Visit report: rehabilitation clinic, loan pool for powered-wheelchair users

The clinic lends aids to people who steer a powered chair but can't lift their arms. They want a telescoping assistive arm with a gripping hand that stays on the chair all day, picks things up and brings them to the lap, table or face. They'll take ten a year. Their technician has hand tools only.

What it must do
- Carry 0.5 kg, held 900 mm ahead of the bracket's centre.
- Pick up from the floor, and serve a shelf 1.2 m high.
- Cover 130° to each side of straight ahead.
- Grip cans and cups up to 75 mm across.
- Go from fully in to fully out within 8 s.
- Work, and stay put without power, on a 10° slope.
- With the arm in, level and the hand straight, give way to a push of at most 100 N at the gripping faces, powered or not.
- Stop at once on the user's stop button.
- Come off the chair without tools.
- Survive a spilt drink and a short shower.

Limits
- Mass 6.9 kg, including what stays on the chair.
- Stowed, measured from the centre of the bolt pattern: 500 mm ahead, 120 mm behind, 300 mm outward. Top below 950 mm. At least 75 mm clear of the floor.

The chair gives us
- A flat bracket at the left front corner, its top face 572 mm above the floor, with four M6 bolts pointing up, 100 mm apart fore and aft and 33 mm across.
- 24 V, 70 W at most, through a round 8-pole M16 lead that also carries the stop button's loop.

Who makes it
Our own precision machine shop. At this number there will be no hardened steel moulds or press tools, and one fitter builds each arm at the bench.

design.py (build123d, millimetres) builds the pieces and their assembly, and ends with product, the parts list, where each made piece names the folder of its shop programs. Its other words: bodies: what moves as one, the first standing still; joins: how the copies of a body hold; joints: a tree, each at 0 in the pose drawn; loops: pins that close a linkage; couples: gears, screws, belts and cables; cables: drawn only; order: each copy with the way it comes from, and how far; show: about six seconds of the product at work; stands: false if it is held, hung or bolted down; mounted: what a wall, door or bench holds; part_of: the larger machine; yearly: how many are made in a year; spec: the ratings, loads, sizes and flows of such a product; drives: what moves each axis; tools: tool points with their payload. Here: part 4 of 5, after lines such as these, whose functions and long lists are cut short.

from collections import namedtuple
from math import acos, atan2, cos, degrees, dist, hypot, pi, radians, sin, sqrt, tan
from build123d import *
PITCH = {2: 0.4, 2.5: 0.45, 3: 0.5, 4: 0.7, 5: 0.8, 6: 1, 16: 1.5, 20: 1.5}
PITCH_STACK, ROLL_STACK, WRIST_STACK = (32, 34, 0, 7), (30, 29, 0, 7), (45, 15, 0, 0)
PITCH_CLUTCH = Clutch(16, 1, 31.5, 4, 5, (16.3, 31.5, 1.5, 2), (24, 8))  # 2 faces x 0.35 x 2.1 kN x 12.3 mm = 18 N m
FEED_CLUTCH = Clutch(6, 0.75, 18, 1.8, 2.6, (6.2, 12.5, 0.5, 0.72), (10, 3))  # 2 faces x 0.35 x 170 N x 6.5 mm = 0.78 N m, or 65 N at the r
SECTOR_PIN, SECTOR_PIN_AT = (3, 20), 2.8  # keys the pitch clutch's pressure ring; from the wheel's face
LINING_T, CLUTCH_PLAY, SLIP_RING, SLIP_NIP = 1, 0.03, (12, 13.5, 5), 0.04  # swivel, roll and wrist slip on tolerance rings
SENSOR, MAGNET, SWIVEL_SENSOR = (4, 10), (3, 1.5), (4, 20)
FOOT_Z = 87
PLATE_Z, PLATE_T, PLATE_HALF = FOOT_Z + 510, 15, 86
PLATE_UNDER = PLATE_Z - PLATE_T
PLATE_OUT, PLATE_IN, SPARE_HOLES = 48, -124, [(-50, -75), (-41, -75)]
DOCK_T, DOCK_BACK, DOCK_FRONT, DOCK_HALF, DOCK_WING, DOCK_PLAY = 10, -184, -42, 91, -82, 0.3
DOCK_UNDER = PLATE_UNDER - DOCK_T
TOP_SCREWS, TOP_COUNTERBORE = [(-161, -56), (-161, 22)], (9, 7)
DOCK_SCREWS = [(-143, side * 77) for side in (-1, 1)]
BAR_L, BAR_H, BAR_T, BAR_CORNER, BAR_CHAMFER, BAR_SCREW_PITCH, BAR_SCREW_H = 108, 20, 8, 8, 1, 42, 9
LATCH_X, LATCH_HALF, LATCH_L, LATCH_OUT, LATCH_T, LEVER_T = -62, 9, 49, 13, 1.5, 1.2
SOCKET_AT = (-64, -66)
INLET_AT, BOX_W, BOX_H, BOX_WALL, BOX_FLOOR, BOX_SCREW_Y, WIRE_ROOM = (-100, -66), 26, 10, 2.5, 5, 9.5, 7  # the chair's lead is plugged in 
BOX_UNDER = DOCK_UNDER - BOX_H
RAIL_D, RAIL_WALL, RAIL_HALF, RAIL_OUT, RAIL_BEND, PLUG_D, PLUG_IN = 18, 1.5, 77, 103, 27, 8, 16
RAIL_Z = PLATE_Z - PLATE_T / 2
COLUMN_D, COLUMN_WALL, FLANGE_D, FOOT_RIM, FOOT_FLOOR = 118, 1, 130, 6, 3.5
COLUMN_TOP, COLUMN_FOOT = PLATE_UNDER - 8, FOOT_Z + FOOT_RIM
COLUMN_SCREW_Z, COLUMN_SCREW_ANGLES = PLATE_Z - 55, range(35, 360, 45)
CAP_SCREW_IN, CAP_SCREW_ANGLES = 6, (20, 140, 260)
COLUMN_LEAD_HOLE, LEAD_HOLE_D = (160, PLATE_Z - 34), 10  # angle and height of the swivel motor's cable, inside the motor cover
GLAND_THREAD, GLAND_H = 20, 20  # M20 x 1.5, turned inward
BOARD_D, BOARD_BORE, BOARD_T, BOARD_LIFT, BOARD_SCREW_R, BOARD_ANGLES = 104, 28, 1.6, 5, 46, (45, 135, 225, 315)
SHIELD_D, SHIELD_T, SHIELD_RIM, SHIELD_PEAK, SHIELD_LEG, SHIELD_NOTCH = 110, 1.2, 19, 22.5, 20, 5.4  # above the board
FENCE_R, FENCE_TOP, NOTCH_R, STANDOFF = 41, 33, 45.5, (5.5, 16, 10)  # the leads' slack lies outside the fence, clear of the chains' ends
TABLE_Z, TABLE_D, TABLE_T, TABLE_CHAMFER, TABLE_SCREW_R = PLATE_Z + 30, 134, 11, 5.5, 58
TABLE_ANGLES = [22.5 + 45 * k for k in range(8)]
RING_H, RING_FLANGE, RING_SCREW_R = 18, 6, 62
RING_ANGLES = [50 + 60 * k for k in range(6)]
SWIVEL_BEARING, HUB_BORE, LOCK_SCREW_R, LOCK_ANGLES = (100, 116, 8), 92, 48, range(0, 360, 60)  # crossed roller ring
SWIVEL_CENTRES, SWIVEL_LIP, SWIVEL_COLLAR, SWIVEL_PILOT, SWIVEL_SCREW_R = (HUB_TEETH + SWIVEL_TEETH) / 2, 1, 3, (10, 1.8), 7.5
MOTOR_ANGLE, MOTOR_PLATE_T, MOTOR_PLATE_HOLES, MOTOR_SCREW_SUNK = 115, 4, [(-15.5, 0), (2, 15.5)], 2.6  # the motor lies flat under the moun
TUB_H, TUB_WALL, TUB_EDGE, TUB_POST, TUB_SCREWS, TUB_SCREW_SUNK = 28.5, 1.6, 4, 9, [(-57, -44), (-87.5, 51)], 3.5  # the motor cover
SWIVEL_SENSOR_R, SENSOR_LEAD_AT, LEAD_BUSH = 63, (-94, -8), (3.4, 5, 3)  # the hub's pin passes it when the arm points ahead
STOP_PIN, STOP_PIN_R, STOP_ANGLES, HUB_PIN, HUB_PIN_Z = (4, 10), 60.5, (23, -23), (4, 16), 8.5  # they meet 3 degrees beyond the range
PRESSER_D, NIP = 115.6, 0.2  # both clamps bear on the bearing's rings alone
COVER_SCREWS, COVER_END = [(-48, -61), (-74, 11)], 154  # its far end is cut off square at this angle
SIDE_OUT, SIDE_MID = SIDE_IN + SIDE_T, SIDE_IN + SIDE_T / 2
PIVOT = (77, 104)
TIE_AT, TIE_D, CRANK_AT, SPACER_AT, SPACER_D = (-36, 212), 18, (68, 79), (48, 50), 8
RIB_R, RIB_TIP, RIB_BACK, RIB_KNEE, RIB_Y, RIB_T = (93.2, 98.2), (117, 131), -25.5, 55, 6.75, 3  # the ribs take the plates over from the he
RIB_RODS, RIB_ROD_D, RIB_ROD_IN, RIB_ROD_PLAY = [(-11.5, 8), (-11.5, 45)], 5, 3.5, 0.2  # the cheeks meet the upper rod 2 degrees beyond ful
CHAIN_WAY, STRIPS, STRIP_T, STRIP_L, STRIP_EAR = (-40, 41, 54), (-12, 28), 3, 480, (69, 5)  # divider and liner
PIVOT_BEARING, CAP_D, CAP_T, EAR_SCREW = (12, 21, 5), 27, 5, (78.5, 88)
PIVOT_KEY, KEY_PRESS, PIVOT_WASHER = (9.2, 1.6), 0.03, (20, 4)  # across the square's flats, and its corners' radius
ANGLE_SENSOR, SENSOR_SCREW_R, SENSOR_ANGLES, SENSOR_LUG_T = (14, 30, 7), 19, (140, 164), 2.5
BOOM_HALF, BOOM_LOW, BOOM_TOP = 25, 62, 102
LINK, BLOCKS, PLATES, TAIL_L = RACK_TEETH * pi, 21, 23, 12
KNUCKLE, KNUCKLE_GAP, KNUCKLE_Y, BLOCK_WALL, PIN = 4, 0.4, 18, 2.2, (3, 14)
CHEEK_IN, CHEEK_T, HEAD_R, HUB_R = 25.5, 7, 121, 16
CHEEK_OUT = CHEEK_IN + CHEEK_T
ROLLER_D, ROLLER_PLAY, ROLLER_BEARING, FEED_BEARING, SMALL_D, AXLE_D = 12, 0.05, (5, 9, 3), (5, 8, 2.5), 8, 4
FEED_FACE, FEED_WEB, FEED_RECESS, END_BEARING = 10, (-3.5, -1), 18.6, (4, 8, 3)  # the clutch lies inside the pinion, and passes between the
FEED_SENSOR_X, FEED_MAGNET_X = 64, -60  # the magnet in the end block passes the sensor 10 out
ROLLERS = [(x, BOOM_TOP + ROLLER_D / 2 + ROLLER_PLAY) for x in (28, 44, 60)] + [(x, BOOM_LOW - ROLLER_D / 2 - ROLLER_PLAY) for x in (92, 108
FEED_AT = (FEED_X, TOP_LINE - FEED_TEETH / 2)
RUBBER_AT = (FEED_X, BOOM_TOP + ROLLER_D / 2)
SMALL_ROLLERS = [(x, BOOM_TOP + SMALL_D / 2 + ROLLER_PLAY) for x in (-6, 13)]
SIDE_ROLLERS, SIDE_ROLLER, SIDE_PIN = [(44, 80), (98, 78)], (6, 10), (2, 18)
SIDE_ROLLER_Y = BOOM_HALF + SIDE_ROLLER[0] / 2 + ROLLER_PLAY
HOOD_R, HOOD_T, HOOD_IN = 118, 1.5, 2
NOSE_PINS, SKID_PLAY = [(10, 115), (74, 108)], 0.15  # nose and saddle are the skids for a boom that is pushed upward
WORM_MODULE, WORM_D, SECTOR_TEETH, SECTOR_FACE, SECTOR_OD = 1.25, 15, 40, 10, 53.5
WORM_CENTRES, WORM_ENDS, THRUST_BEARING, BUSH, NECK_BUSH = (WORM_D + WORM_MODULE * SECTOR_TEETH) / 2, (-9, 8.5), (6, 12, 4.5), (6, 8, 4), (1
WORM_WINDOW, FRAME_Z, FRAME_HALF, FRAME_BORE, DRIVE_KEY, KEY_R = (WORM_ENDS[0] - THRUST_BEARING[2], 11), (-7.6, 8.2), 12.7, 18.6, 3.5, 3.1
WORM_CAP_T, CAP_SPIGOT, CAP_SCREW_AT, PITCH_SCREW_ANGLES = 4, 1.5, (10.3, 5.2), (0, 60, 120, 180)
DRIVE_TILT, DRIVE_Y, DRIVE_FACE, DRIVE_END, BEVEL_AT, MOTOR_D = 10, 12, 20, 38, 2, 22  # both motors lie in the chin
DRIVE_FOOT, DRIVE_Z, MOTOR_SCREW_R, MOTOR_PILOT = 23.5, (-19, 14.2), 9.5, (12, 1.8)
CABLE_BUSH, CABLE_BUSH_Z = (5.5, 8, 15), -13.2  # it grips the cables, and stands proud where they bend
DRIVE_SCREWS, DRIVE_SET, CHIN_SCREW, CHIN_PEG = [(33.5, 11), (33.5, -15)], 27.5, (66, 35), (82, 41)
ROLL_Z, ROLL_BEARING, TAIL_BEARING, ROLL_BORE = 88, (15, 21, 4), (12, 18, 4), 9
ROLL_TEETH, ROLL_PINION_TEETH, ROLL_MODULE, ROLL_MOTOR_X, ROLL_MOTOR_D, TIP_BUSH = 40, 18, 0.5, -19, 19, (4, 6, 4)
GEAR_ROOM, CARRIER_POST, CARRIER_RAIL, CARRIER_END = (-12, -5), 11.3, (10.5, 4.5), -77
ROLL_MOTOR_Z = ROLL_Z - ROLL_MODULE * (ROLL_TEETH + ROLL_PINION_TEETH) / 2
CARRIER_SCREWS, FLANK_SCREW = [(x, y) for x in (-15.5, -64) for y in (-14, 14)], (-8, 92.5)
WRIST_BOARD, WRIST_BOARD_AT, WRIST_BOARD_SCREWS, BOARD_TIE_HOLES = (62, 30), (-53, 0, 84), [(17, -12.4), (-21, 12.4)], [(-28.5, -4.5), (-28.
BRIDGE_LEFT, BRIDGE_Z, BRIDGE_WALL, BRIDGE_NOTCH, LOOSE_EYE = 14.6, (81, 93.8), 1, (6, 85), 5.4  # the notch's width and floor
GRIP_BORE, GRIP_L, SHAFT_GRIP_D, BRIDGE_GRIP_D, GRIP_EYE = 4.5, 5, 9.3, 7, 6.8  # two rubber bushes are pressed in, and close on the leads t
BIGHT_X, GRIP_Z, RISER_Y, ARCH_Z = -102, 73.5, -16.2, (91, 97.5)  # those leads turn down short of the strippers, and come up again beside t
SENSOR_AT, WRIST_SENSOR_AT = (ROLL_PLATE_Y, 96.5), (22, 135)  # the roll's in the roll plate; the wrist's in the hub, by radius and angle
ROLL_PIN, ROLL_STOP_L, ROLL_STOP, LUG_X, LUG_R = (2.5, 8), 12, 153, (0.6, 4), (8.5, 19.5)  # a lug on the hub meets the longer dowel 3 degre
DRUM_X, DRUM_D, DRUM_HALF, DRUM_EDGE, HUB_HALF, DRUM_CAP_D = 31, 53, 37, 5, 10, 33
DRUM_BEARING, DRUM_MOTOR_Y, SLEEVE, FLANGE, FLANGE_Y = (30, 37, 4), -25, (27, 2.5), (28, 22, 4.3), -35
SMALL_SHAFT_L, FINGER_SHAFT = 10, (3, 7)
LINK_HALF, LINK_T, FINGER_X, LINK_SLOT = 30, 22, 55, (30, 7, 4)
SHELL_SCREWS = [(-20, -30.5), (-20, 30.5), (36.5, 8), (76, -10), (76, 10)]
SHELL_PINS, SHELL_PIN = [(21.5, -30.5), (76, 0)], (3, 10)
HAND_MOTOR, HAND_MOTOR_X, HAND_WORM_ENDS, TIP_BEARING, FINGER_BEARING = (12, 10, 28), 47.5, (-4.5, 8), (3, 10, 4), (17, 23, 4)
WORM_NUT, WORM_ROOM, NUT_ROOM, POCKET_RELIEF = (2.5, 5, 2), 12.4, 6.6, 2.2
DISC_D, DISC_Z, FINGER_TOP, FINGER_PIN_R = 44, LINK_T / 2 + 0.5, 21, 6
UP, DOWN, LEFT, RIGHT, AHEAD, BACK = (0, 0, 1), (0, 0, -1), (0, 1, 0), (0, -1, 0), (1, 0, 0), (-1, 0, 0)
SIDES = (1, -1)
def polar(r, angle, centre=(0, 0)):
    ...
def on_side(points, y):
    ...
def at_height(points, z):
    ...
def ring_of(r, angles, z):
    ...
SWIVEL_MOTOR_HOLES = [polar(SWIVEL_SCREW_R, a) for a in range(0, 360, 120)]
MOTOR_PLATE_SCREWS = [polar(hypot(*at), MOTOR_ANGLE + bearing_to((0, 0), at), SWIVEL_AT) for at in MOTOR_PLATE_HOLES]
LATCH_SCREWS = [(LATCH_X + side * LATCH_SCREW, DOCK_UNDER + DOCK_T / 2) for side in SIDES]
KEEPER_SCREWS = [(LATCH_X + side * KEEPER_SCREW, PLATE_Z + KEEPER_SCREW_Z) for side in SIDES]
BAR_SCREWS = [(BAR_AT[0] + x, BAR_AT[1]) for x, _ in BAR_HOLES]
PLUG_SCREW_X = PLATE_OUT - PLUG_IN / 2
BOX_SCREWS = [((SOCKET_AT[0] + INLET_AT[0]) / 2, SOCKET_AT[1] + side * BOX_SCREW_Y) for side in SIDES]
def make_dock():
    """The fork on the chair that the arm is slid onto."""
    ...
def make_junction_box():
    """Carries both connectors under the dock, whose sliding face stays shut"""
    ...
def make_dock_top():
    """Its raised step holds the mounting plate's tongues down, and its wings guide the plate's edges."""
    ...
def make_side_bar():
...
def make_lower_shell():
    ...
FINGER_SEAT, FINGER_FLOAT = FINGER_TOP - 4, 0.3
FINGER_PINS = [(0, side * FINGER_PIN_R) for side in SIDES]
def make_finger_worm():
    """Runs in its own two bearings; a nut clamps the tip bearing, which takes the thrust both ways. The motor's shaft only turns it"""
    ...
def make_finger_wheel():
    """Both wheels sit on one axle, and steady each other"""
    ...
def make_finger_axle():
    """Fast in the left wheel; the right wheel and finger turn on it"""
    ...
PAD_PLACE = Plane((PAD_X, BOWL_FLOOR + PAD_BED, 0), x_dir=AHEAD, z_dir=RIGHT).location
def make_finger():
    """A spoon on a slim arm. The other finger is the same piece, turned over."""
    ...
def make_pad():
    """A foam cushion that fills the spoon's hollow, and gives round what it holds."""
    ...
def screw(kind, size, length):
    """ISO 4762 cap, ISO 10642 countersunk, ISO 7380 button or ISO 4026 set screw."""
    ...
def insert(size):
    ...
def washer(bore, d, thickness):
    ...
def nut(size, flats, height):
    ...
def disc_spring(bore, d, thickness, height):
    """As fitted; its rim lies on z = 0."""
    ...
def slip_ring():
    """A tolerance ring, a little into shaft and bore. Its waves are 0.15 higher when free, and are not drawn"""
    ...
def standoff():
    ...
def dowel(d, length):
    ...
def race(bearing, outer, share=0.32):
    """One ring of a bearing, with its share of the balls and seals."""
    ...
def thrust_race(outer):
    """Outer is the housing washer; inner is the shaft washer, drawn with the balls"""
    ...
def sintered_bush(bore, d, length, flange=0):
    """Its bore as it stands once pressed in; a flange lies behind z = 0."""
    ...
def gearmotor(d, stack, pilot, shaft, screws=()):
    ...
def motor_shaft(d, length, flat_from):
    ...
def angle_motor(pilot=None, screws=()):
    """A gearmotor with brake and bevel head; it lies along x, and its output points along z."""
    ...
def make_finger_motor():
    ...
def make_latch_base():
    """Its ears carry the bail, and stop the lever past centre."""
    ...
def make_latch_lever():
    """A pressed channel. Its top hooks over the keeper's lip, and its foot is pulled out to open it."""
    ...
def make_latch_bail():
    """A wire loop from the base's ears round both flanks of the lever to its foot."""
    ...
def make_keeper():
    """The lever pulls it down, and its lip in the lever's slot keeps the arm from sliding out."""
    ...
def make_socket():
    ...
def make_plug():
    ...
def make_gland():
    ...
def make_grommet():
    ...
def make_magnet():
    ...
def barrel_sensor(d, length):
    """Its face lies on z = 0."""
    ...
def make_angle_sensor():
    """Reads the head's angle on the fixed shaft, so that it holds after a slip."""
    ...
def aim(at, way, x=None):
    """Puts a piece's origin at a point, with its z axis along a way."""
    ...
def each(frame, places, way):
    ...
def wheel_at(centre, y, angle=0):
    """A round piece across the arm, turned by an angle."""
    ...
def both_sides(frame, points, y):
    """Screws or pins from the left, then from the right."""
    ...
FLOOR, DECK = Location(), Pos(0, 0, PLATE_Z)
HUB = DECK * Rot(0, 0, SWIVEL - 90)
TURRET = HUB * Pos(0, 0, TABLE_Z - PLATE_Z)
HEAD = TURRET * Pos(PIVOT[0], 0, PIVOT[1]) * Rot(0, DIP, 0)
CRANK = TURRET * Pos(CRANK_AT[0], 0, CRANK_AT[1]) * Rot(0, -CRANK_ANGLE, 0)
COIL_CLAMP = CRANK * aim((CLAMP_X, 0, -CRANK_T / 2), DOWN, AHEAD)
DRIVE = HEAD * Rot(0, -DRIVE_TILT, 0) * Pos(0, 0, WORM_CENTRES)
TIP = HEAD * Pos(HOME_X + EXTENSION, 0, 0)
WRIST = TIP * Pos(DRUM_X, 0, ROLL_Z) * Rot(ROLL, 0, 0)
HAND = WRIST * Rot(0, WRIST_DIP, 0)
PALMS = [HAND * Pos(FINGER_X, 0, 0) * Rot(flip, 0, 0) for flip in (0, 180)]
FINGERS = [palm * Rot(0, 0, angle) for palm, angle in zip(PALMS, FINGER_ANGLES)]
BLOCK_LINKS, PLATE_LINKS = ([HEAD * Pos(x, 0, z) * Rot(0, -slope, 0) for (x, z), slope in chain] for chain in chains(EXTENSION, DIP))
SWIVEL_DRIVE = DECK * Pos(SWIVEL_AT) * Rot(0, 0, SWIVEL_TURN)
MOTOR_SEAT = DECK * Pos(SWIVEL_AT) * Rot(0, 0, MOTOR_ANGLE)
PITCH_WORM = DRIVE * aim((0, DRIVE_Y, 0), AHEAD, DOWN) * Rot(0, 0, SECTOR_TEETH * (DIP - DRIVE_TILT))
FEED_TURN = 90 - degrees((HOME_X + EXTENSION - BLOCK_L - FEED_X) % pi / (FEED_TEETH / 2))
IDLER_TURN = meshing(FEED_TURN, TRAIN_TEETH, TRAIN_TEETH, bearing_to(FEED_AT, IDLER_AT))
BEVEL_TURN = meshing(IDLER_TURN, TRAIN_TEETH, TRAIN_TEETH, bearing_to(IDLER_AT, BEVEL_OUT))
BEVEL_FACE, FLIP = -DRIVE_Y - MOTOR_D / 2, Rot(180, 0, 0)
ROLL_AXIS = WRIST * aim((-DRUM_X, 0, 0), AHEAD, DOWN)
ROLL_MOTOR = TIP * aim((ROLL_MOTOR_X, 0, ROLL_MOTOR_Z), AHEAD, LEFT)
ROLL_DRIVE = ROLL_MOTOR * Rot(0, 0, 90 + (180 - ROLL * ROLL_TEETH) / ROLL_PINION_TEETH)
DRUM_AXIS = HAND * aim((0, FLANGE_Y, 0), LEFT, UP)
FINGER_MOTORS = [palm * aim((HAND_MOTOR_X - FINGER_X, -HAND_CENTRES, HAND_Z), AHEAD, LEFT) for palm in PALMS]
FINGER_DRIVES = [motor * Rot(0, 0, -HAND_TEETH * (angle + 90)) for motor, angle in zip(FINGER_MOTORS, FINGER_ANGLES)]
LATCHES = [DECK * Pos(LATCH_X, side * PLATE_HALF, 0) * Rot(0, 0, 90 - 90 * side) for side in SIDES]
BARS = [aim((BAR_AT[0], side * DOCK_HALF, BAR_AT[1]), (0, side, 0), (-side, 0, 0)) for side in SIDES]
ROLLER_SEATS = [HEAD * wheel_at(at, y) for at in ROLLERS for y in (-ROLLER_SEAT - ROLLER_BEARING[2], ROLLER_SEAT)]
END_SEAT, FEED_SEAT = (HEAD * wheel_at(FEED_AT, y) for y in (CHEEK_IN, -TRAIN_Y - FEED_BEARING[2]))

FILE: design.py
PINION_SEATS = [SWIVEL_DRIVE * Pos(0, 0, z) for z in PINION_BEARINGS]
PITCH_NIP, FEED_NIP = TURRET * wheel_at(PIVOT, SECTOR_SIDES[0]) * FLIP, HEAD * wheel_at(FEED_AT, FEED_WEB[1], FEED_TURN)  # each clutch's wheel face, on the nut's side
SENSOR_SEAT = HEAD * aim((0, ANGLE_SENSOR[2] - CHEEK_IN, 0), RIGHT, AHEAD)
PIVOT_SEATS = [HEAD * wheel_at((0, 0), y) for y in (CHEEK_IN, -CHEEK_IN - PIVOT_BEARING[2])]
THRUST_SEAT = DRIVE * aim((WORM_ENDS[0], DRIVE_Y, 0), BACK)
BUSH_SEATS = [DRIVE * aim((WORM_WINDOW[0], DRIVE_Y, 0), BACK), TIP * aim((GEAR_ROOM[0], 0, ROLL_MOTOR_Z), BACK)]
ROLL_SEAT, TAIL_SEAT = (ROLL_AXIS * Pos(0, 0, x) for x in (GEAR_ROOM[1], GEAR_ROOM[0] - TAIL_BEARING[2]))
DRUM_SEATS = [WRIST * wheel_at((0, 0), y) for y in (HUB_HALF + 0.5, -SPIGOT_END)]
AXLE_ENDS = [FINGERS[0] * aim((0, 0, z), way) for z, way in ((FINGER_SEAT, UP), (-FINGER_SEAT - FINGER_FLOAT, DOWN))]
WHEEL_SEATS = [palm * Pos(0, 0, WHEEL_ROOM) for palm in PALMS]
TIP_SEATS = [motor * Pos(0, 0, FINGER_X - HAND_MOTOR_X + HAND_WORM_ENDS[1]) for motor in FINGER_MOTORS]
NECK_SEATS = [motor * Pos(0, 0, WORM_NECK_X - HAND_MOTOR_X) for motor in FINGER_MOTORS]
SENSOR_PLACES = [TIP * aim((0, *SENSOR_AT), BACK), WRIST * aim((WRIST_SENSOR[0], HUB_HALF - 0.1, WRIST_SENSOR[1]), RIGHT), HEAD * aim((FEED_SENSOR_X, 0, SKID_Z - 0.3), DOWN)]
MAGNET_PLACES = [WRIST * aim(ROLL_MAGNET_AT, AHEAD), HAND * wheel_at(WRIST_SENSOR, HUB_HALF + 0.5), TIP * Pos(FEED_MAGNET_X, 0, END_LOW + 0.05)]
FLANK_PLACES = [HEAD * Pos(x, side * SIDE_ROLLER_Y, z) for side in SIDES for x, z in SIDE_ROLLERS]
PLAIN_AXLES = [*SMALL_ROLLERS, RUBBER_AT]
COLUMN_SCREWS, FOOT_CAP_SCREWS = ([aim((*polar(COLUMN_D / 2, a), z), (*polar(1, a), 0)) for a in angles] for z, angles in ((COLUMN_SCREW_Z, COLUMN_SCREW_ANGLES), (COLUMN_FOOT + CAP_SCREW_IN, CAP_SCREW_ANGLES)))
BOARD_Z, GLAND_TOP = FOOT_Z + FOOT_FLOOR + BOARD_LIFT, FOOT_Z + FOOT_FLOOR + GLAND_H
LEAD_HOLE = aim((*polar(COLUMN_D / 2, COLUMN_LEAD_HOLE[0]), COLUMN_LEAD_HOLE[1]), (*polar(1, COLUMN_LEAD_HOLE[0]), 0), DOWN)


def placed(piece, places):
    return [place * piece for place in places]


def linings(clutch, nip, face):
    return placed(washer(clutch.shaft + 0.1, clutch.d, LINING_T), [nip * Pos(0, 0, z) for z in (-face - LINING_T, 0)])


def clutch_spring(clutch, nip):
    return nip * Pos(0, 0, LINING_T + clutch.ring) * disc_spring(*clutch.spring)


def clutch_nut(clutch, nip):
    return nip * Pos(0, 0, LINING_T + clutch.ring + clutch.spring[3]) * nut(clutch.shaft, *clutch.nut)


if __name__ == "__main__":
    assembly = Compound(children=[
        FLOOR * make_dock(),  # Dock-1
        FLOOR * make_dock_top(),  # Dock top-1
        *placed(screw("cap", 5, 16), each(FLOOR, at_height(DOCK_SCREWS, DOCK_UNDER), DOWN)),  # Dock screw
        *placed(screw("cap", 5, 16), each(FLOOR, at_height(TOP_SCREWS, PLATE_Z - TOP_COUNTERBORE[1]), UP)),  # Top screw
        *placed(make_side_bar(), BARS),  # Side bar
        *placed(screw("sunk", 3, 12), both_sides(FLOOR, BAR_SCREWS, DOCK_HALF + BAR_T)),  # Bar screw
        *placed(make_latch_base(), LATCHES),  # Latch base
        *placed(make_latch_bail(), LATCHES),  # Latch bail
        *placed(make_latch_lever(), LATCHES),  # Latch lever
        *placed(screw("button", 3, 6), both_sides(FLOOR, LATCH_SCREWS, PLATE_HALF + LATCH_T)),  # Latch screw
        *placed(make_keeper(), LATCHES),  # Keeper
        *placed(screw("button", 3, 6), both_sides(FLOOR, KEEPER_SCREWS, PLATE_HALF + LATCH_T)),  # Keeper screw
        FLOOR * make_junction_box(),  # Junction box-1
        *placed(screw("cap", 3, 16), each(FLOOR, at_height(BOX_SCREWS, BOX_UNDER), DOWN)),  # Box screw
        Pos(*INLET_AT, BOX_UNDER) * make_socket(),  # Inlet-1
        Pos(*SOCKET_AT, BOX_UNDER) * make_socket(),  # Socket-1
        Pos(*SOCKET_AT, BOX_UNDER) * make_plug(),  # Plug-1
        FLOOR * make_mounting_plate(),  # Mounting plate-1
        Pos(0, 0, RAIL_Z) * make_rail(),  # Rail-1
        *placed(make_rail_plug(), each(FLOOR, [(PLATE_OUT, side * RAIL_HALF, RAIL_Z) for side in SIDES], BACK)),  # Rail plug
        *placed(screw("set", 4, 4), each(FLOOR, [(PLUG_SCREW_X, side * RAIL_HALF, RAIL_Z - PLUG_D / 2 - 3.985) for side in SIDES], DOWN)),  # Rail screw
        Pos(0, 0, PLATE_UNDER) * make_column_ring(),  # Column ring-1
        *placed(screw("cap", 3, 25), each(FLOOR, ring_of(RING_SCREW_R, RING_ANGLES, PLATE_UNDER - 4), DOWN)),  # Ring screw
        FLOOR * make_column(),  # Column-1
        *placed(screw("button", 4, 6), COLUMN_SCREWS),  # Column screw
        Pos(0, 0, FOOT_Z) * make_foot_cap(),  # Foot cap-1
        *placed(screw("button", 3, 6), FOOT_CAP_SCREWS),  # Foot cap screw
        Pos(0, 0, FOOT_Z + FOOT_FLOOR) * make_gland(),  # Gland-1
        LEAD_HOLE * make_grommet(),  # Grommet-1
        *placed(washer(3.2, 6, BOARD_LIFT), each(FLOOR, ring_of(BOARD_SCREW_R, BOARD_ANGLES, FOOT_Z + FOOT_FLOOR), UP)),  # Board spacer
        Pos(0, 0, BOARD_Z) * make_main_board(),  # Main board-1
        *placed(standoff(), each(FLOOR, ring_of(BOARD_SCREW_R, BOARD_ANGLES, BOARD_Z + BOARD_T), UP)),  # Standoff
        Pos(0, 0, BOARD_Z + BOARD_T) * make_drip_shield(),  # Drip shield-1
        *placed(screw("sunk", 3, 10), each(FLOOR, ring_of(BOARD_SCREW_R, BOARD_ANGLES, BOARD_Z + BOARD_T + SHIELD_LEG), UP)),  # Shield screw
        DECK * Pos(0, 0, -SWIVEL_BEARING[2]) * race(SWIVEL_BEARING, True, 0.5),  # Swivel bearing outer-1
        DECK * Pos(0, 0, -SWIVEL_BEARING[2]) * race(SWIVEL_BEARING, False, 0.5),  # Swivel bearing inner-1
        DECK * make_swivel_ring(),  # Swivel ring-1
        *placed(dowel(*STOP_PIN), each(DECK, ring_of(STOP_PIN_R, STOP_ANGLES, NIP), UP)),  # Stop pin
        HUB * make_swivel_hub(),  # Swivel hub-1
        HUB * aim((0, -HUB_BORE / 2 - 0.3, HUB_PIN_Z), RIGHT) * dowel(*HUB_PIN),  # Hub pin-1
        HUB * make_lock_ring(),  # Lock ring-1
        *placed(screw("cap", 2, 8), each(HUB, ring_of(LOCK_SCREW_R, LOCK_ANGLES, LOCK_UNDER), DOWN)),  # Lock screw
        MOTOR_SEAT * make_motor_plate(),  # Motor plate-1
        *placed(screw("cap", 3, 10), each(DECK, at_height(MOTOR_PLATE_SCREWS, SWIVEL_MOTOR_Z), DOWN)),  # Motor plate screw
        MOTOR_SEAT * Pos(0, 0, SWIVEL_MOTOR_Z) * angle_motor(SWIVEL_PILOT, SWIVEL_MOTOR_HOLES),  # Swivel motor-1
        SWIVEL_DRIVE * Pos(0, 0, SWIVEL_MOTOR_Z) * motor_shaft(*MOTOR_SHAFT, 2.5),  # Swivel motor shaft-1
        *placed(screw("cap", 2, 6), each(MOTOR_SEAT, at_height(SWIVEL_MOTOR_HOLES, MOTOR_PLATE_TOP - MOTOR_SCREW_SUNK), UP)),  # Swivel motor screw
        DECK * make_motor_cover(),  # Motor cover-1
        *placed(screw("cap", 3, 30), each(FLOOR, at_height(TUB_SCREWS, PLATE_UNDER - TUB_H + TUB_SCREW_SUNK), DOWN)),  # Motor cover screw
        SWIVEL_DRIVE * make_swivel_shaft(),  # Swivel shaft-1
        *placed(race(PIVOT_BEARING, True), PINION_SEATS),  # Pinion bearing outer
        *placed(race(PIVOT_BEARING, False), PINION_SEATS),  # Pinion bearing inner
        SWIVEL_DRIVE * make_swivel_pinion(),  # Swivel pinion-1
        *placed(slip_ring(), [SWIVEL_DRIVE * Pos(0, 0, RING_H - SLIP_DEPTH), ROLL_AXIS * Pos(0, 0, GEAR_BORES[1][1])]),  # Slip ring
        DECK * aim((-SWIVEL_SENSOR_R, 0, HUB_PIN_Z), BACK) * barrel_sensor(*SWIVEL_SENSOR),  # Swivel sensor-1
        DECK * aim((*SENSOR_LEAD_AT, 0), DOWN) * washer(*LEAD_BUSH),  # Lead bush-1
        DECK * make_pinion_cover(),  # Pinion cover-1
        *placed(screw("cap", 3, 16), each(FLOOR, at_height(COVER_SCREWS, PLATE_UNDER + 5), DOWN)),  # Cover screw
        TURRET * make_turntable(),  # Turntable-1
        *placed(screw("cap", 3, 14), each(TURRET, ring_of(TABLE_SCREW_R, TABLE_ANGLES, -3.5), UP)),  # Table screw
        *placed(make_chain_strip(), [TURRET * aim((x - STRIP_T / 2, 0, 0), AHEAD, LEFT) for x in STRIPS]),  # Chain strip
        TURRET * make_left_plate(),  # Left plate-1
        TURRET * make_right_plate(),  # Right plate-1
        *placed(screw("sunk", 3, 20), each(TURRET, FOOT_SCREW_PLACES, DOWN)),  # Foot screw
        *placed(dowel(3, 14), each(TURRET * Pos(0, 0, 6), FOOT_PIN_PLACES, DOWN)),  # Foot pin
        TURRET * wheel_at(TIE_AT, 0) * make_cross_tie(),  # Cross tie-1
        *placed(screw("sunk", 4, 14), both_sides(TURRET, [TIE_AT], SIDE_OUT)),  # Tie screw
        TURRET * wheel_at(SPACER_AT, 0) * make_spacer(),  # Spacer-1
        CRANK * make_cranked_spacer(),  # Cranked spacer-1
        COIL_CLAMP * make_coil_clamp(),  # Coil clamp-1
        *placed(screw("button", 2.5, 10), each(COIL_CLAMP, at_height(CLAMP_SCREWS, CLAMP_H), UP)),  # Coil clamp screw
        TURRET * make_guide_plate(),  # Guide plate-1
        *placed(make_chain_rib(), [TURRET * aim((0, y, 0), RIGHT, AHEAD) for y in (RIB_Y + RIB_T, -RIB_Y)]),  # Chain rib
        *placed(make_rib_rod(), [TURRET * wheel_at(at, 0) for at in RIB_RODS]),  # Rib rod
        *placed(screw("sunk", 3, 12), both_sides(TURRET, SIDE_SCREWS, SIDE_OUT)),  # Side screw
        TURRET * wheel_at(PIVOT, 0) * make_pivot_shaft(),  # Pivot shaft-1
        *placed(make_pivot_washer(), both_sides(TURRET, [PIVOT], SIDE_OUT)),  # Pivot washer
        *placed(screw("sunk", 5, 16), both_sides(TURRET, [PIVOT], SIDE_OUT + PIVOT_WASHER[1])),  # Pivot screw
        *placed(screw("button", 2.5, 5), both_sides(TURRET, [EAR_SCREW], SIDE_OUT)),  # Ear screw
        *placed(make_pivot_cap(), both_sides(TURRET, [PIVOT], SIDE_OUT)),  # Pivot cap
        TURRET * wheel_at(PIVOT, 0, 90) * make_worm_sector(),  # Worm sector-1
        *linings(PITCH_CLUTCH, PITCH_NIP, SECTOR_FACE),  # Pitch lining
        PITCH_NIP * aim((-SECTOR_PIN[1] / 2, 0, SECTOR_PIN_AT), AHEAD) * dowel(*SECTOR_PIN),  # Sector pin-1
        PITCH_NIP * Pos(0, 0, LINING_T) * make_pitch_ring(),  # Pitch ring-1
        clutch_spring(PITCH_CLUTCH, PITCH_NIP),  # Pitch spring-1
        clutch_nut(PITCH_CLUTCH, PITCH_NIP),  # Pitch nut-1
        SENSOR_SEAT * make_angle_sensor(),  # Angle sensor-1
        SENSOR_SEAT * Pos(0, 0, 0.2) * washer(ANGLE_SENSOR[0] + 0.04, ANGLE_SENSOR[0] + 4, ANGLE_SENSOR[2] - 0.4),  # Angle sensor rotor-1
        *placed(screw("cap", 2, 6), each(HEAD, on_side(SENSOR_SCREWS, SENSOR_LUG_T - CHEEK_IN), LEFT)),  # Angle sensor screw
        *placed(race(PIVOT_BEARING, True), PIVOT_SEATS),  # Pivot bearing outer
        *placed(race(PIVOT_BEARING, False), PIVOT_SEATS),  # Pivot bearing inner
        HEAD * make_left_cheek(),  # Left cheek-1
        HEAD * make_right_cheek(),  # Right cheek-1
        *placed(screw("sunk", 3, 10), both_sides(HEAD, CHEEK_SCREWS, CHEEK_OUT)),  # Cheek screw
        HEAD * make_nose(),  # Nose-1
        *placed(dowel(*PIN), both_sides(HEAD, NOSE_PINS, CHEEK_IN + PIN_DEPTH - PIN[1])),  # Nose pin
        HEAD * make_window(),  # Window-1
        *placed(screw("cap", 2.5, 8), each(HEAD, [Vector(p) + Vector(WINDOW_OUT) * HOOD_T for p in WINDOW_PLACES], WINDOW_OUT)),  # Window screw
        HEAD * make_hood(),  # Hood-1
        HEAD * make_saddle(),  # Saddle-1
        *placed(screw("sunk", 3, 16), both_sides(HEAD, SADDLE_SCREWS, CHEEK_OUT)),  # Saddle screw
        HEAD * make_plate_guide(),  # Plate guide-1
        HEAD * make_chin(),  # Chin-1
        *placed(insert(3), both_sides(HEAD, [CHIN_SCREW], CHEEK_IN)),  # Chin insert
        DRIVE * make_drive_block(),  # Drive block-1
        DRIVE * aim((DRIVE_END, 0, CABLE_BUSH_Z), BACK) * washer(*CABLE_BUSH),  # Cable bush-1
        DRIVE * aim((DRIVE_SET, -DRIVE_Y, -MOTOR_D / 2 - 6), DOWN) * screw("set", 4, 6),  # Motor set screw-1
        DRIVE * aim((DRIVE_FACE, DRIVE_Y, 0), BACK, LEFT) * gearmotor(MOTOR_D, PITCH_STACK, MOTOR_PILOT, MOTOR_SHAFT[0], MOTOR_HOLES),  # Pitch motor-1

        *placed(screw("cap", 2, 8), each(DRIVE, along_drive(PITCH_MOTOR_SCREWS, PITCH_SCREW_SEAT), BACK)),  # Pitch motor screw
        PITCH_WORM * Pos(0, 0, DRIVE_FACE) * FLIP * motor_shaft(*MOTOR_SHAFT, 2.5),  # Pitch motor shaft-1
        PITCH_WORM * make_pitch_worm(),  # Pitch worm-1
        DRIVE * aim((WORM_WINDOW[1], DRIVE_Y, 0), AHEAD) * sintered_bush(*NECK_BUSH, 1),  # Neck bush-1
        DRIVE * make_worm_cap(),  # Worm cap-1
        *placed(screw("cap", 2.5, 10), each(DRIVE, along_drive(CAP_SCREWS, FRAME_BACK - WORM_CAP_T), BACK)),  # Cap screw
        THRUST_SEAT * thrust_race(True),  # Thrust bearing outer-1
        THRUST_SEAT * thrust_race(False),  # Thrust bearing inner-1
        *placed(sintered_bush(*BUSH), BUSH_SEATS),  # Bush
        DRIVE * aim((BEVEL_AT, BEVEL_FACE, 0), RIGHT, AHEAD) * angle_motor(),  # Feed motor-1
        HEAD * wheel_at(BEVEL_OUT, BEVEL_FACE, BEVEL_TURN) * FLIP * motor_shaft(6, 5.8, 2.8),  # Feed motor shaft-1
        *placed(make_feed_gear(), [HEAD * wheel_at(at, 0.2 - TRAIN_Y, angle) for at, angle in ((BEVEL_OUT, BEVEL_TURN), (FEED_AT, FEED_TURN))]),  # Feed gear
        HEAD * wheel_at(IDLER_AT, 0.2 - TRAIN_Y, IDLER_TURN) * make_idler(),  # Idler-1
        HEAD * wheel_at(IDLER_AT, -TRAIN_Y) * make_idler_post(),  # Idler post-1
        HEAD * aim((IDLER_AT[0], -CHEEK_OUT, IDLER_AT[1]), RIGHT) * screw("sunk", 3, 6),  # Idler screw-1
        HEAD * wheel_at(FEED_AT, 0, FEED_TURN) * make_feed_shaft(),  # Feed shaft-1
        HEAD * wheel_at(FEED_AT, 0, FEED_TURN) * make_feed_pinion(),  # Feed pinion-1
        *linings(FEED_CLUTCH, FEED_NIP, FEED_WEB[1] - FEED_WEB[0]),  # Feed lining
        FEED_NIP * Pos(0, 0, LINING_T) * make_feed_ring(),  # Feed ring-1
        clutch_spring(FEED_CLUTCH, FEED_NIP),  # Feed spring-1
        clutch_nut(FEED_CLUTCH, FEED_NIP),  # Feed nut-1
        FEED_SEAT * race(FEED_BEARING, True),  # Feed bearing outer-1
        FEED_SEAT * race(FEED_BEARING, False),  # Feed bearing inner-1
        END_SEAT * race(END_BEARING, True),  # End bearing outer-1
        END_SEAT * race(END_BEARING, False),  # End bearing inner-1
        *placed(race(ROLLER_BEARING, True), ROLLER_SEATS),  # Roller bearing outer
        *placed(race(ROLLER_BEARING, False), ROLLER_SEATS),  # Roller bearing inner
        *placed(make_roller_axle(), [HEAD * wheel_at(at, 0) for at in (*ROLLERS, REAR_TIE)]),  # Roller axle
        *placed(make_roller(), [HEAD * wheel_at(at, 0) for at in ROLLERS]),  # Roller
        *placed(dowel(AXLE_D, 2 * (CHEEK_IN + PIN_DEPTH)), [HEAD * wheel_at(at, -CHEEK_IN - PIN_DEPTH) for at in PLAIN_AXLES]),  # Plain axle
        *placed(make_small_roller(), [HEAD * wheel_at(at, 0) for at in PLAIN_AXLES]),  # Small roller
        HEAD * wheel_at(RUBBER_AT, 0) * make_tyre(),  # Tyre-1
        *placed(make_side_roller(), FLANK_PLACES),  # Side roller
        *placed(dowel(*SIDE_PIN), [place * Pos(0, 0, -SIDE_PIN[1] / 2) for place in FLANK_PLACES]),  # Side roller pin
        *placed(make_u_block(), BLOCK_LINKS),  # U-block
        *placed(make_rack_plate(), PLATE_LINKS[:-1]),  # Rack plate
        PLATE_LINKS[-1] * make_tail_stop(),  # Tail stop-1
        *placed(dowel(PIN[0], 2 * BOOM_HALF), [link * aim((0, BOOM_HALF, 0), RIGHT) for link in BLOCK_LINKS]),  # Block pin
        *placed(dowel(*PIN), [link * aim((0, side * BOOM_HALF, 0), (0, -side, 0)) for link in PLATE_LINKS for side in SIDES]),  # Plate pin
        TIP * make_end_block(),  # End block-1
        TIP * make_roll_carrier(),  # Roll carrier-1
        TIP * make_roll_plate(),  # Roll plate-1
        TIP * aim((GEAR_ROOM[1] - ROLL_PIN[1] / 2, *ROLL_PLATE_PINS[0]), AHEAD) * dowel(*ROLL_PIN),  # Roll plate pin-1
        TIP * aim((GEAR_ROOM[1] - ROLL_PIN[1] / 2, *ROLL_PLATE_PINS[1]), AHEAD) * dowel(ROLL_PIN[0], ROLL_STOP_L),  # Roll stop-1
        *placed(screw("sunk", 2, 10), each(TIP, along_drive(ROLL_PLATE_SCREWS, 0), AHEAD)),  # Roll plate screw
        *placed(screw("cap", 2, 8), both_sides(TIP, [FLANK_SCREW], FLANK_SEAT)),  # Flank screw
        *placed(screw("sunk", 2.5, 8), each(TIP, at_height(CARRIER_SCREWS, END_LOW), DOWN)),  # Carrier screw
        TIP * Pos(WRIST_BOARD_AT) * make_wrist_board(),  # Wrist board-1
        TIP * make_lead_bridge(),  # Lead bridge-1
        TIP * aim((BOARD_TAIL, GRIP_Y, GRIP_Z), AHEAD) * washer(GRIP_BORE, BRIDGE_GRIP_D, GRIP_L),  # Bridge grip-1
        *placed(screw("cap", 2, 6), each(TIP, [(x, y, BOARD_TOP + lift) for (x, y, _), lift in zip(WRIST_BOARD_PLACES, (0, BRIDGE_WALL))], UP)),  # Wrist board screw
        *placed(barrel_sensor(*SENSOR), SENSOR_PLACES),  # Home sensor
        *placed(make_magnet(), MAGNET_PLACES),  # Magnet
        ROLL_MOTOR * gearmotor(ROLL_MOTOR_D, ROLL_STACK, (BUSH[1], 1.5), 4, ROLL_MOTOR_HOLES),  # Roll motor-1
        ROLL_DRIVE * motor_shaft(4, SMALL_SHAFT_L, 2.5),  # Roll motor shaft-1
        *placed(screw("cap", 2, 8), each(TIP, along_drive(ROLL_MOTOR_SCREWS, ROLL_MOTOR_SEAT), AHEAD)),  # Roll motor screw
        ROLL_DRIVE * Pos(0, 0, -ROLL_MOTOR_X) * make_roll_pinion(),  # Roll pinion-1
        TIP * aim((GEAR_ROOM[1], 0, ROLL_MOTOR_Z), AHEAD) * sintered_bush(*TIP_BUSH),  # Tip bush-1
        ROLL_AXIS * make_roll_shaft(),  # Roll shaft-1
        ROLL_AXIS * Pos(0, 0, ROLL_SPIGOT - GRIP_L) * washer(GRIP_BORE, SHAFT_GRIP_D, GRIP_L),  # Shaft grip-1
        ROLL_AXIS * make_roll_gear(),  # Roll gear-1
        ROLL_SEAT * race(ROLL_BEARING, True),  # Roll bearing outer-1
        ROLL_SEAT * race(ROLL_BEARING, False),  # Roll bearing inner-1
        TAIL_SEAT * race(TAIL_BEARING, True),  # Tail bearing outer-1
        TAIL_SEAT * race(TAIL_BEARING, False),  # Tail bearing inner-1
        WRIST * make_wrist_hub(),  # Wrist hub-1
        WRIST * aim(HUB_SCREW_AT, DOWN) * screw("cap", 3, 8),  # Hub screw-1
        WRIST * aim((0, DRUM_MOTOR_Y, 0), RIGHT, UP) * gearmotor(MOTOR_D, WRIST_STACK, MOTOR_PILOT, MOTOR_SHAFT[0], MOTOR_HOLES),  # Wrist motor-1
        DRUM_AXIS * Pos(0, 0, DRUM_MOTOR_Y - FLANGE_Y) * FLIP * motor_shaft(MOTOR_SHAFT[0], SMALL_SHAFT_L, 2.5),  # Wrist motor shaft-1
        *placed(screw("sunk", 2, 6), each(WRIST, DRUM_MOTOR_SCREWS, RIGHT)),  # Wrist motor screw
        DRUM_AXIS * make_drive_hub(),  # Drive hub-1
        DRUM_AXIS * Pos(0, 0, SLIP_DEPTH - SLIP_RING[2]) * slip_ring(),  # Wrist slip ring-1
        DRUM_AXIS * make_drive_flange(),  # Drive flange-1
        *placed(race(DRUM_BEARING, True), DRUM_SEATS),  # Drum bearing outer
        *placed(race(DRUM_BEARING, False), DRUM_SEATS),  # Drum bearing inner
        HAND * make_upper_shell(),  # Upper shell-1
        *placed(insert(2.5), each(HAND, at_height(SHELL_SCREWS, 0), DOWN)),  # Shell insert
        *placed(dowel(*SHELL_PIN), each(HAND, at_height(SHELL_PINS, -SHELL_PIN[1] / 2), UP)),  # Shell pin
        HAND * make_lower_shell(),  # Lower shell-1
        *placed(screw("cap", 2.5, 12), each(HAND, at_height(SHELL_SCREWS, -6), DOWN)),  # Shell screw
        *placed(make_drum_cap(), both_sides(HAND, [(0, 0)], DRUM_HALF)),  # Drum cap
        *placed(make_finger_motor(), FINGER_MOTORS),  # Finger motor
        *placed(motor_shaft(*FINGER_SHAFT, 0), FINGER_DRIVES),  # Finger motor shaft
        *placed(make_finger_worm(), [drive * Pos(0, 0, FINGER_X - HAND_MOTOR_X) for drive in FINGER_DRIVES]),  # Finger worm
        *placed(race(TIP_BEARING, True), TIP_SEATS),  # Tip bearing outer
        *placed(race(TIP_BEARING, False), TIP_SEATS),  # Tip bearing inner
        *placed(nut(*WORM_NUT), [place * Pos(0, 0, TIP_BEARING[2]) for place in TIP_SEATS]),  # Worm nut
        *placed(race(FEED_BEARING, True), NECK_SEATS),  # Neck bearing outer
        *placed(race(FEED_BEARING, False), NECK_SEATS),  # Neck bearing inner
        *placed(make_finger_wheel(), FINGERS),  # Finger wheel
        FINGERS[0] * make_finger_axle(),  # Finger axle-1
        *placed(race(FINGER_BEARING, True), WHEEL_SEATS),  # Finger bearing outer
        *placed(race(FINGER_BEARING, False), WHEEL_SEATS),  # Finger bearing inner
        *placed(make_finger(), FINGERS),  # Finger
        *placed(dowel(2, 12), [finger * Pos(*at, DISC_Z - 4.5) for finger in FINGERS for at in FINGER_PINS]),  # Finger pin
        *placed(washer(2.7, 6, 0.5), AXLE_ENDS),  # Finger washer
        *placed(screw("cap", 2.5, 6), [end * Pos(0, 0, 0.5) for end in AXLE_ENDS]),  # Finger screw
        *placed(make_pad(), [finger * PAD_PLACE for finger in FINGERS]),  # Pad
    ])


# ---------------------------------------------------------------- the product
def point(frame, at=(0, 0, 0)):
    return [round(v, 4) for v in (frame * Pos(*at)).position]


def heading(frame, way):
    return [round(v, 6) for v in ((frame * Pos(*way)).position - frame.position).normalized()]


def copies(name, *numbers):
    return [f"{name}-{n}" for n in numbers or (1,)]


def first(name, count, after=0):
    return copies(name, *range(after + 1, after + count + 1))


def one(*names):
    return [f"{name}-1" for name in names]


def made(material, finish, *names, **more):
    return {name: {"folder": name.lower().replace(" ", "_").replace("-", "_"), "material": material, "finish": finish, **more} for name in names}


def bought(label, *names, **more):
    return {name: {"bought": label, **more} for name in names}


def thread(d, pitch, start, end, male=False):
    return {"male": male, "d": d, "pitch": pitch, "from": list(start), "to": list(end)}


def bearing(name, label, grams=None):
    weigh = lambda share: {"material": "bearing steel 100Cr6", "finish": "steel", "grams": round(grams * share, 2)} if grams else {}
    return {**bought(label, f"{name} outer", **weigh(0.6)), **bought(label, f"{name} inner", **weigh(0.4))}


def motor(name, label, grams, screws=()):
    tapped = {"threads": [thread(2, PITCH[2], (*at, 0), (*at, -5)) for at in screws]} if screws else {}
    return {**bought(label, name, material="steel C45", finish="steel", grams=grams, **tapped), **bought(label, f"{name} shaft", material="steel C45", finish="steel")}


ALUMINIUM, ACETAL, STEEL = "aluminium 6061-T6", "acetal (POM)", "stainless steel 303"
WHITE, BLACK, BRIGHT, STAINLESS = "white plastic", "black plastic", "aluminium", {"finish": "stainless steel"}
BRONZE, BLACKENED = {"material": "sintered bronze", "finish": "bronze"}, {"finish": "blackened steel"}
LINING, SPRING = {"material": "phenolic laminate", "finish": "dark brown plastic"}, {"material": "spring steel", **BLACKENED}
SILICONE = {"material": "silicone", "finish": "black rubber"}
PANEL_THREADS = [thread(16, PITCH[16], (0, 0, 0), (0, 0, 8), True), thread(16, 0.75, (0, 0, -6), (0, 0, -16), True)]
PIECES = {
    **made(ALUMINIUM, BRIGHT, "Dock", "Dock top", "Mounting plate", "Rail plug", "Column ring", "Foot cap", "Pinion cover", "Turntable", "Left plate", "Right plate",
           "Spacer", "Cranked spacer", "Guide plate", "Drive block", "Worm cap", "Lock ring", "Junction box", "Rib rod", "Roll carrier", "Roll plate", "Motor plate", "Pivot washer", "Side bar"),
    **made("stainless steel 304", "stainless steel", "Rail"),
    **made(ALUMINIUM, "black anodised", "Swivel ring", "Cross tie"), **made("aluminium 5052-H32", BRIGHT, "Chain rib"),
    **made("aluminium 7075-T6", BRIGHT, "Swivel hub", "Feed pinion"),
    **made(STEEL, "stainless steel", "Pivot shaft", "Pitch ring", "Feed shaft", "Feed ring", "Swivel shaft", "Roll shaft"),
    **made(STEEL, "stainless steel", "Swivel pinion", "Feed gear", "Idler post", "Roller axle", "Tail stop", "Finger worm", "Finger axle"),
    **made("alloy steel 42CrMo4", "steel", "Drive flange", "Drive hub"), **made("case-hardening steel 16MnCr5", "steel", "Pitch worm", "Roll gear", "Roll pinion"),
    **made("phosphor bronze", "bronze", "Worm sector", "Idler"),
    **made("brass C360", "brass", "Finger wheel"),
    **made(ACETAL, WHITE, "U-block", "Rack plate", "Roller", "Small roller", "Side roller"), **made("PA6", WHITE, "Saddle"),
    **made(ACETAL, BLACK, "Left cheek", "Right cheek", "Nose", "Drum cap", "Pivot cap"),
    **made("carbon fibre (CFRP)", BLACK, "Column"), **made("PP", WHITE, "Chain strip"), **made("PC", "clear", "Window"), **made("PC", BLACK, "Hood"),
    **made("rubber NBR", "black rubber", "Tyre"), **made("foam", "#e3d594 rubber", "Pad"),
    **made("PA12", WHITE, "End block", "Wrist hub", "Upper shell", "Lower shell", "Finger", "Plate guide", "Drip shield"), **made("PA12", "dark grey plastic", "Chin"), **made("PA12", BLACK, "Motor cover"),
    **made("FR4", "green", "Main board", "Wrist board"),
    **bought("ISO4762 M5x16", "Dock screw"), **bought("ISO4762 M5x16", "Top screw", **BLACKENED), **bought("ISO4762 M3x30", "Motor cover screw", **BLACKENED),
    **bought("ISO4762 M3x10", "Motor plate screw"), **bought("ISO4762 M3x25", "Ring screw"), **bought("ISO4762 M3x16", "Cover screw", "Box screw"),
    **bought("ISO4762 M3x14", "Table screw", **STAINLESS), **bought("ISO4762 M2.5x10", "Cap screw"), **bought("ISO4762 M3x8", "Hub screw"),
    **bought("ISO7089 M2.5", "Finger washer"), **bought("ISO4762 M2.5x12", "Shell screw"),
    **bought("ISO4762 M2.5x8", "Window screw", **STAINLESS), **bought("ISO4762 M2.5x6", "Finger screw", **STAINLESS),
    **bought("ISO4762 M2x8", "Lock screw", "Pitch motor screw", "Roll motor screw", "Flank screw"), **bought("ISO4762 M2x6", "Wrist board screw", "Swivel motor screw", "Angle sensor screw"),
    **bought("ISO7380 M3x6", "Latch screw", "Keeper screw", **STAINLESS), **bought("ISO7380 M4x6", "Column screw", **STAINLESS), **bought("ISO7380 M3x6", "Foot cap screw", **STAINLESS),
    **bought("ISO7380 M2.5x5", "Ear screw", **BLACKENED), **bought("ISO10642 M5x16", "Pivot screw"),
    **bought("ISO4035 M16x1", "Pitch nut"), **bought("ISO4035 M6x0.75", "Feed nut"), **bought("ISO4032 M2.5", "Worm nut"),
    **bought("ISO10642 M4x14", "Tie screw", **STAINLESS), **bought("ISO10642 M3x20", "Foot screw"), **bought("ISO10642 M3x12", "Side screw", "Bar screw", **STAINLESS),
    **bought("ISO10642 M3x16", "Saddle screw"), **bought("ISO10642 M3x10", "Cheek screw", "Shield screw"), **bought("ISO10642 M3x6", "Idler screw"), **bought("ISO10642 M2.5x8", "Carrier screw"),
    **bought("ISO10642 M2x10", "Roll plate screw"), **bought("ISO10642 M2x6", "Wrist motor screw"),
    **bought("ISO4026 M4x6", "Motor set screw"), **bought("ISO4026 M4x4", "Rail screw"),
    **bought("INSERT M3x4", "Chin insert"), **bought("INSERT M2.5x4", "Shell insert"),
    **bought("ISO2338 4x60", "Plain axle"), **bought("ISO2338 3x20", "Sector pin"), **bought("ISO2338 4x10", "Stop pin"),
    **bought("hardened dowel pin ISO 8734 4 x 16", "Hub pin", material="bearing steel 100Cr6", finish="steel"),
    **bought("ISO2338 3x14", "Nose pin", "Foot pin"), **bought("ISO2338 2x18", "Side roller pin"), **bought("ISO2338 2x12", "Finger pin"), **bought("ISO2338 2.5x8", "Roll plate pin"),
    **bought("ISO2338 2.5x12", "Roll stop"), **bought("ISO2338 3x10", "Shell pin"),
    **bought("friction washer 31.5 x 16.1 x 1", "Pitch lining", **LINING), **bought("friction washer 18 x 6.1 x 1", "Feed lining", **LINING),
    **bought("disc spring 31.5 x 16.3 x 1.5, 2.4 high when free", "Pitch spring", **SPRING), **bought("disc spring 12.5 x 6.2 x 0.5, 0.85 high when free", "Feed spring", **SPRING),
    **bought("tolerance ring 12 x 13.5 x 5, slips at 1.9 N m", "Slip ring", grams=0.4, **SPRING), **bought("tolerance ring 12 x 13.5 x 5, slips at 2.7 N m", "Wrist slip ring", grams=0.4, **SPRING),
    **bought("hinge pin 3 x 50, knurled at one end", "Block pin", material="stainless steel 304", **STAINLESS),  # the knurls are not drawn
    **bought("hinge pin 3 x 14, knurled at one end", "Plate pin", material="stainless steel 304", **STAINLESS),
    **bought("sintered bronze bush 6 x 8 x 4", "Bush", **BRONZE), **bought("sintered bronze bush 4 x 6 x 4", "Tip bush", **BRONZE),
    **bought("flanged sintered bronze bush 10 x 12 x 7", "Neck bush", **BRONZE),
    **bearing("Swivel bearing", "crossed roller bearing RA10008 100x116x8, sealed", 160), **bearing("Pivot bearing", "BEARING 6801"), **bearing("Pinion bearing", "BEARING 6801"), **bearing("Tip bearing", "BEARING 623"),
    **bearing("Thrust bearing", "thrust ball bearing F6-12M 6x12x4.5", 2), **bearing("Feed bearing", "ball bearing MR85-ZZ 5x8x2.5", 0.4),
    **bearing("Neck bearing", "ball bearing MR85-ZZ 5x8x2.5", 0.4), **bearing("End bearing", "ball bearing MR84-ZZ 4x8x3", 0.6),
    **bearing("Roller bearing", "ball bearing MR95-ZZ 5x9x3", 0.6), **bearing("Roll bearing", "ball bearing 6702-2RS 15x21x4", 3.5), **bearing("Tail bearing", "ball bearing 6701-2RS 12x18x4", 3),
    **bearing("Drum bearing", "ball bearing 6706-2RS 30x37x4", 8), **bearing("Finger bearing", "ball bearing 6703-2RS 17x23x4", 4),
    **motor("Swivel motor", "right-angle planetary gear motor 22 x 102 mm, 24 V 10 W, 231:1, with magnetic encoder and power-off brake", 200, SWIVEL_MOTOR_HOLES),
    **motor("Pitch motor", "planetary gear motor 22 x 73 mm, 24 V 17 W, 83:1, with magnetic encoder", 140, MOTOR_HOLES),
    **motor("Feed motor", "right-angle planetary gear motor 22 x 102 mm, 24 V 15 W, 111:1, with magnetic encoder and power-off brake", 200),
    **motor("Roll motor", "planetary gear motor 19 x 66 mm, 12 V 3 W, 326:1, gearhead for 0.8 N m, with magnetic encoder", 80, ROLL_MOTOR_HOLES),
    **motor("Wrist motor", "planetary gear motor 22 x 60 mm, flat brushless 12 V 5 W with Hall sensors, 690:1, gearhead for 3 N m", 105, MOTOR_HOLES),
    **motor("Finger motor", "micro gear motor 12 x 10 mm, 12 V 2 W, 210:1, with magnetic encoder", 12),
    **bought("toggle latch 18 x 49 with wire bail, stainless", "Latch base", "Latch bail", "Latch lever", material="stainless steel 304", **STAINLESS),
    **bought("keeper 15 x 12 for an 18 mm latch, stainless", "Keeper", material="stainless steel 304", **STAINLESS),
    **bought("round panel socket M16, 8 poles, keyed, 24 V 7 A", "Socket", material="brass C360", finish="nickel", grams=20, threads=PANEL_THREADS),
    **bought("round panel plug M16, 8 poles, keyed, 24 V 7 A", "Inlet", material="brass C360", finish="nickel", grams=20, threads=PANEL_THREADS[:1]),  # its other thread takes the chair's lead
    **bought("round cable plug, 8 poles, keyed, with coupling ring, 24 V 7 A", "Plug", material="PA6", finish=BLACK, grams=30, threads=[thread(16, 0.75, (0, 0, -10), (0, 0, -16))]),
    **bought("cable gland M20 x 1.5 for 9 to 13 mm", "Gland", material="brass C360", finish="nickel", grams=24, threads=[thread(GLAND_THREAD, PITCH[GLAND_THREAD], (0, 0, 0), (0, 0, -5), True)]),
    **bought("rubber grommet 4 x 10", "Grommet", material="rubber NBR", finish="black rubber"), **bought("nylon cable bush 5 x 3.4 x 3", "Lead bush", material="PA6", finish=WHITE),

    **bought("nylon spacer 6 x 3.2 x 5", "Board spacer", material="PA6", finish=WHITE), **bought("split silicone cable bush 8 x 5.5 x 15", "Cable bush", **SILICONE),
    **bought("hexagon standoff M3 x 16, with a stud 10 long", "Standoff", material="brass C360", finish="nickel",
             threads=[thread(3, PITCH[3], (0, 0, 0), (0, 0, -STANDOFF[2]), True), thread(3, PITCH[3], (0, 0, STANDOFF[1]), (0, 0, STANDOFF[1] - 8))]),
    **bought("MAGNET 3x1.5", "Magnet"), **bought("Hall switch 4 x 10, 5 V", "Home sensor", material="brass C360", finish="steel", grams=0.6),
    **bought("inductive switch 4 x 20, 5 V, 1 mm range", "Swivel sensor", material="stainless steel 304", grams=1.5, **STAINLESS),
    **bought("through-shaft absolute angle sensor 14 x 30 x 7, magnetic, 5 V", "Angle sensor", "Angle sensor rotor", material="PBT-GF30", finish=BLACK),
    **made("PA12", BLACK, "Coil clamp"), **made("PA12", WHITE, "Lead bridge"), **bought("ISO7380 M2.5x10", "Coil clamp screw"),
    **bought("split silicone cable bush 9.3 x 4.5 x 5", "Shaft grip", **SILICONE), **bought("split silicone cable bush 7 x 4.5 x 5", "Bridge grip", **SILICONE),
}

LINK_COPIES = first("U-block", BLOCKS) + first("Rack plate", PLATES) + one("Tail stop")
LINK_BODIES = [f"block {n + 1}" for n in range(BLOCKS)] + ["boom end"] + [f"plate {n + 1}" for n in range(1, PLATES + 1)]  # the first plate is hinged too, but never folds
LINK_PINS = [[pin] for pin in first("Block pin", BLOCKS)] + [copies("Plate pin", 2 * n + 1, 2 * n + 2) for n in range(PLATES + 1)]
CHEEK_COUNT, SIDE_COUNT, SHELL_COUNT = len(CHEEK_SCREWS), len(SIDE_SCREWS), len(SHELL_SCREWS)
ROLLER_BODIES = {
    **{f"roller {n}": [f"Roller-{n}", *copies("Roller bearing outer", 2 * n - 1, 2 * n)] for n in range(1, 6)},
    **{f"small roller {n}": [f"Small roller-{n}"] for n in (1, 2)}, "rubber roller": ["Small roller-3", "Tyre-1"],
}
BODIES = {
    "base": one("Dock"),
    "swivel pinion": one("Swivel motor shaft", "Swivel shaft", "Swivel pinion", "Slip ring") + first("Pinion bearing inner", 2),
    "turret": one("Turntable", "Swivel hub", "Lock ring", "Swivel bearing inner", "Left plate", "Right plate", "Cross tie", "Guide plate", "Pivot shaft", "Worm sector", "Sector pin", "Hub pin",
                  "Pitch ring", "Pitch spring", "Pitch nut", "Angle sensor rotor", "Spacer", "Cranked spacer", "Coil clamp")
    + first("Lock screw", 6) + first("Table screw", 8) + first("Foot screw", 6) + first("Foot pin", 4) + first("Side screw", 2 * SIDE_COUNT)
    + [c for name in ("Chain strip", "Chain rib", "Rib rod", "Tie screw", "Pivot cap", "Pivot washer", "Pivot screw", "Ear screw", "Pitch lining", "Pivot bearing inner", "Coil clamp screw") for c in first(name, 2)],
    "head": one("Left cheek", "Right cheek", "Nose", "Window", "Hood", "Saddle", "Plate guide", "Chin", "Drive block", "Worm cap", "Bush", "Neck bush", "Thrust bearing outer", "Cable bush",
                "Pitch motor", "Feed motor", "Motor set screw", "Idler post", "Idler screw", "Angle sensor", "Feed bearing outer", "End bearing outer") + ["Home sensor-3"]
    + first("Cheek screw", 2 * CHEEK_COUNT) + first("Roller axle", 6) + first("Roller bearing inner", 10) + first("Plain axle", 3)
    + [c for name in ("Nose pin", "Window screw", "Saddle screw", "Side roller pin", "Pitch motor screw", "Cap screw") for c in first(name, 4)]
    + [c for name in ("Pivot bearing outer", "Angle sensor screw", "Chin insert") for c in first(name, 2)],
    "pitch worm": one("Pitch motor shaft", "Pitch worm", "Thrust bearing inner"),
    "feed motor": one("Feed motor shaft", "Feed gear"),
    "idler": one("Idler"),
    "feed pinion": one("Feed pinion", "Feed shaft", "Feed ring", "Feed spring", "Feed nut", "Feed bearing inner", "End bearing inner") + first("Feed lining", 2) + ["Feed gear-2"],
    **ROLLER_BODIES,
    **{f"side roller {n}": [f"Side roller-{n}"] for n in range(1, 5)},
    "boom end": one("End block", "Roll carrier", "Roll plate", "Wrist board", "Home sensor", "Roll motor", "Roll bearing outer", "Tail bearing outer", "Tip bush", "Roll plate pin", "Roll stop") + ["Bush-2", "Magnet-3"]
    + first("Carrier screw", 4) + first("Roll plate screw", 4) + [c for name in ("Wrist board screw", "Roll motor screw", "Flank screw") for c in first(name, 2)]
    + one("Lead bridge", "Bridge grip", "Rack plate") + LINK_PINS[BLOCKS],
    **{body: [link, *pins] for body, link, pins in zip(LINK_BODIES, LINK_COPIES, LINK_PINS) if body != "boom end"},
    "roll pinion": one("Roll motor shaft", "Roll pinion"),
    "wrist": one("Wrist hub", "Roll shaft", "Roll gear", "Hub screw", "Wrist motor", "Roll bearing inner", "Tail bearing inner", "Magnet", "Shaft grip") + ["Slip ring-2", "Home sensor-2"]
    + first("Wrist motor screw", 6) + first("Drum bearing inner", 2),
    "hand": one("Upper shell", "Lower shell", "Wrist motor shaft", "Drive hub", "Wrist slip ring", "Drive flange") + ["Magnet-2"] + first("Shell screw", SHELL_COUNT) + first("Shell insert", SHELL_COUNT)
    + [c for name in ("Drum cap", "Drum bearing outer", "Finger motor", "Tip bearing outer", "Neck bearing outer", "Finger bearing outer", "Shell pin") for c in first(name, 2)],
    **{f"{side} worm": [f"{name}-{n}" for name in ("Finger motor shaft", "Finger worm", "Tip bearing inner", "Neck bearing inner", "Worm nut")] for n, side in ((1, "left"), (2, "right"))},
    "left finger": one("Finger", "Pad", "Finger wheel", "Finger bearing inner", "Finger axle") + [c for name in ("Finger pin", "Finger washer", "Finger screw") for c in first(name, 2)],
    "right wheel": ["Finger wheel-2", "Finger bearing inner-2", *copies("Finger pin", 3, 4)],
    "right finger": ["Finger-2", "Pad-2"],
}


def pairs(how, these, those):
    """Joins each copy to its own partner, or all to one."""
    return [[a, b, how] for a, b in zip(these, those * len(these) if len(those) == 1 else those)]


def twice(items):
    return [item for item in items for _ in SIDES]


CHEEKS, SHELLS = one("Left cheek", "Right cheek"), one("Upper shell", "Lower shell")
# Every screw in metal is set with medium threadlocker; what is glued between metal parts has retaining compound, and in sintered parts epoxy.
JOINS = [
    *pairs("glue", first("Rail plug", 2), one("Rail")),
    *pairs("press", first("Foot pin", 4), one("Turntable")), *pairs("press", one("Sector pin", "Left plate", "Right plate"), one("Pivot shaft")), *pairs("glue", one("Angle sensor rotor"), one("Pivot shaft")),
    *pairs("press", first("Pivot cap", 2), first("Pivot washer", 2)), *pairs("press", first("Pinion bearing inner", 2), one("Swivel shaft")), *pairs("glue", one("Swivel sensor"), one("Swivel ring")),
    *pairs("glue", first("Pinion bearing outer", 2), one("Mounting plate")),
    *pairs("press", twice(first("Slip ring", 2) + one("Wrist slip ring")), one("Swivel shaft", "Swivel pinion", "Roll shaft", "Roll gear", "Drive hub", "Drive flange")),
    *pairs("press", first("Pivot bearing outer", 2), CHEEKS), *pairs("press", first("Pivot bearing inner", 2), one("Pivot shaft")),
    *pairs("press", first("Nose pin", 4), one("Nose")), *pairs("press", first("Side roller pin", 4), twice(CHEEKS)), *pairs("press", first("Plain axle", 3), CHEEKS[1:]),
    *pairs("press", one("Neck bush", "Cable bush"), one("Drive block")), *pairs("press", one("Lead bush"), one("Mounting plate")), *pairs("press", first("Bush", 2), one("Worm cap", "Roll carrier")),
    *pairs("press", first("Stop pin", 2), one("Swivel ring")), *pairs("press", one("Hub pin"), one("Swivel hub")),
    *[[rib, bar, "press"] for rib in first("Chain rib", 2) for bar in first("Rib rod", 2)],
    *pairs("glue", first("Feed gear", 2), one("Feed motor shaft", "Feed shaft")), *pairs("press", ["Home sensor-3"], one("Saddle")),
    *pairs("press", one("End bearing outer", "Feed bearing outer"), CHEEKS), *pairs("press", one("End bearing inner", "Feed bearing inner"), one("Feed shaft")),
    *pairs("press", first("Roller bearing outer", 10), twice(first("Roller", 5))), *pairs("press", first("Roller bearing inner", 10), twice(first("Roller axle", 5))),
    *pairs("press", one("Tyre"), ["Small roller-3"]), *[[pin, link, "press"] for pins, link in zip(LINK_PINS, LINK_COPIES) for pin in pins],
    *pairs("press", one("Roll bearing outer", "Tip bush"), one("Roll plate")), *pairs("press", one("Tail bearing outer", "Roll plate pin", "Roll stop"), one("Roll carrier")),
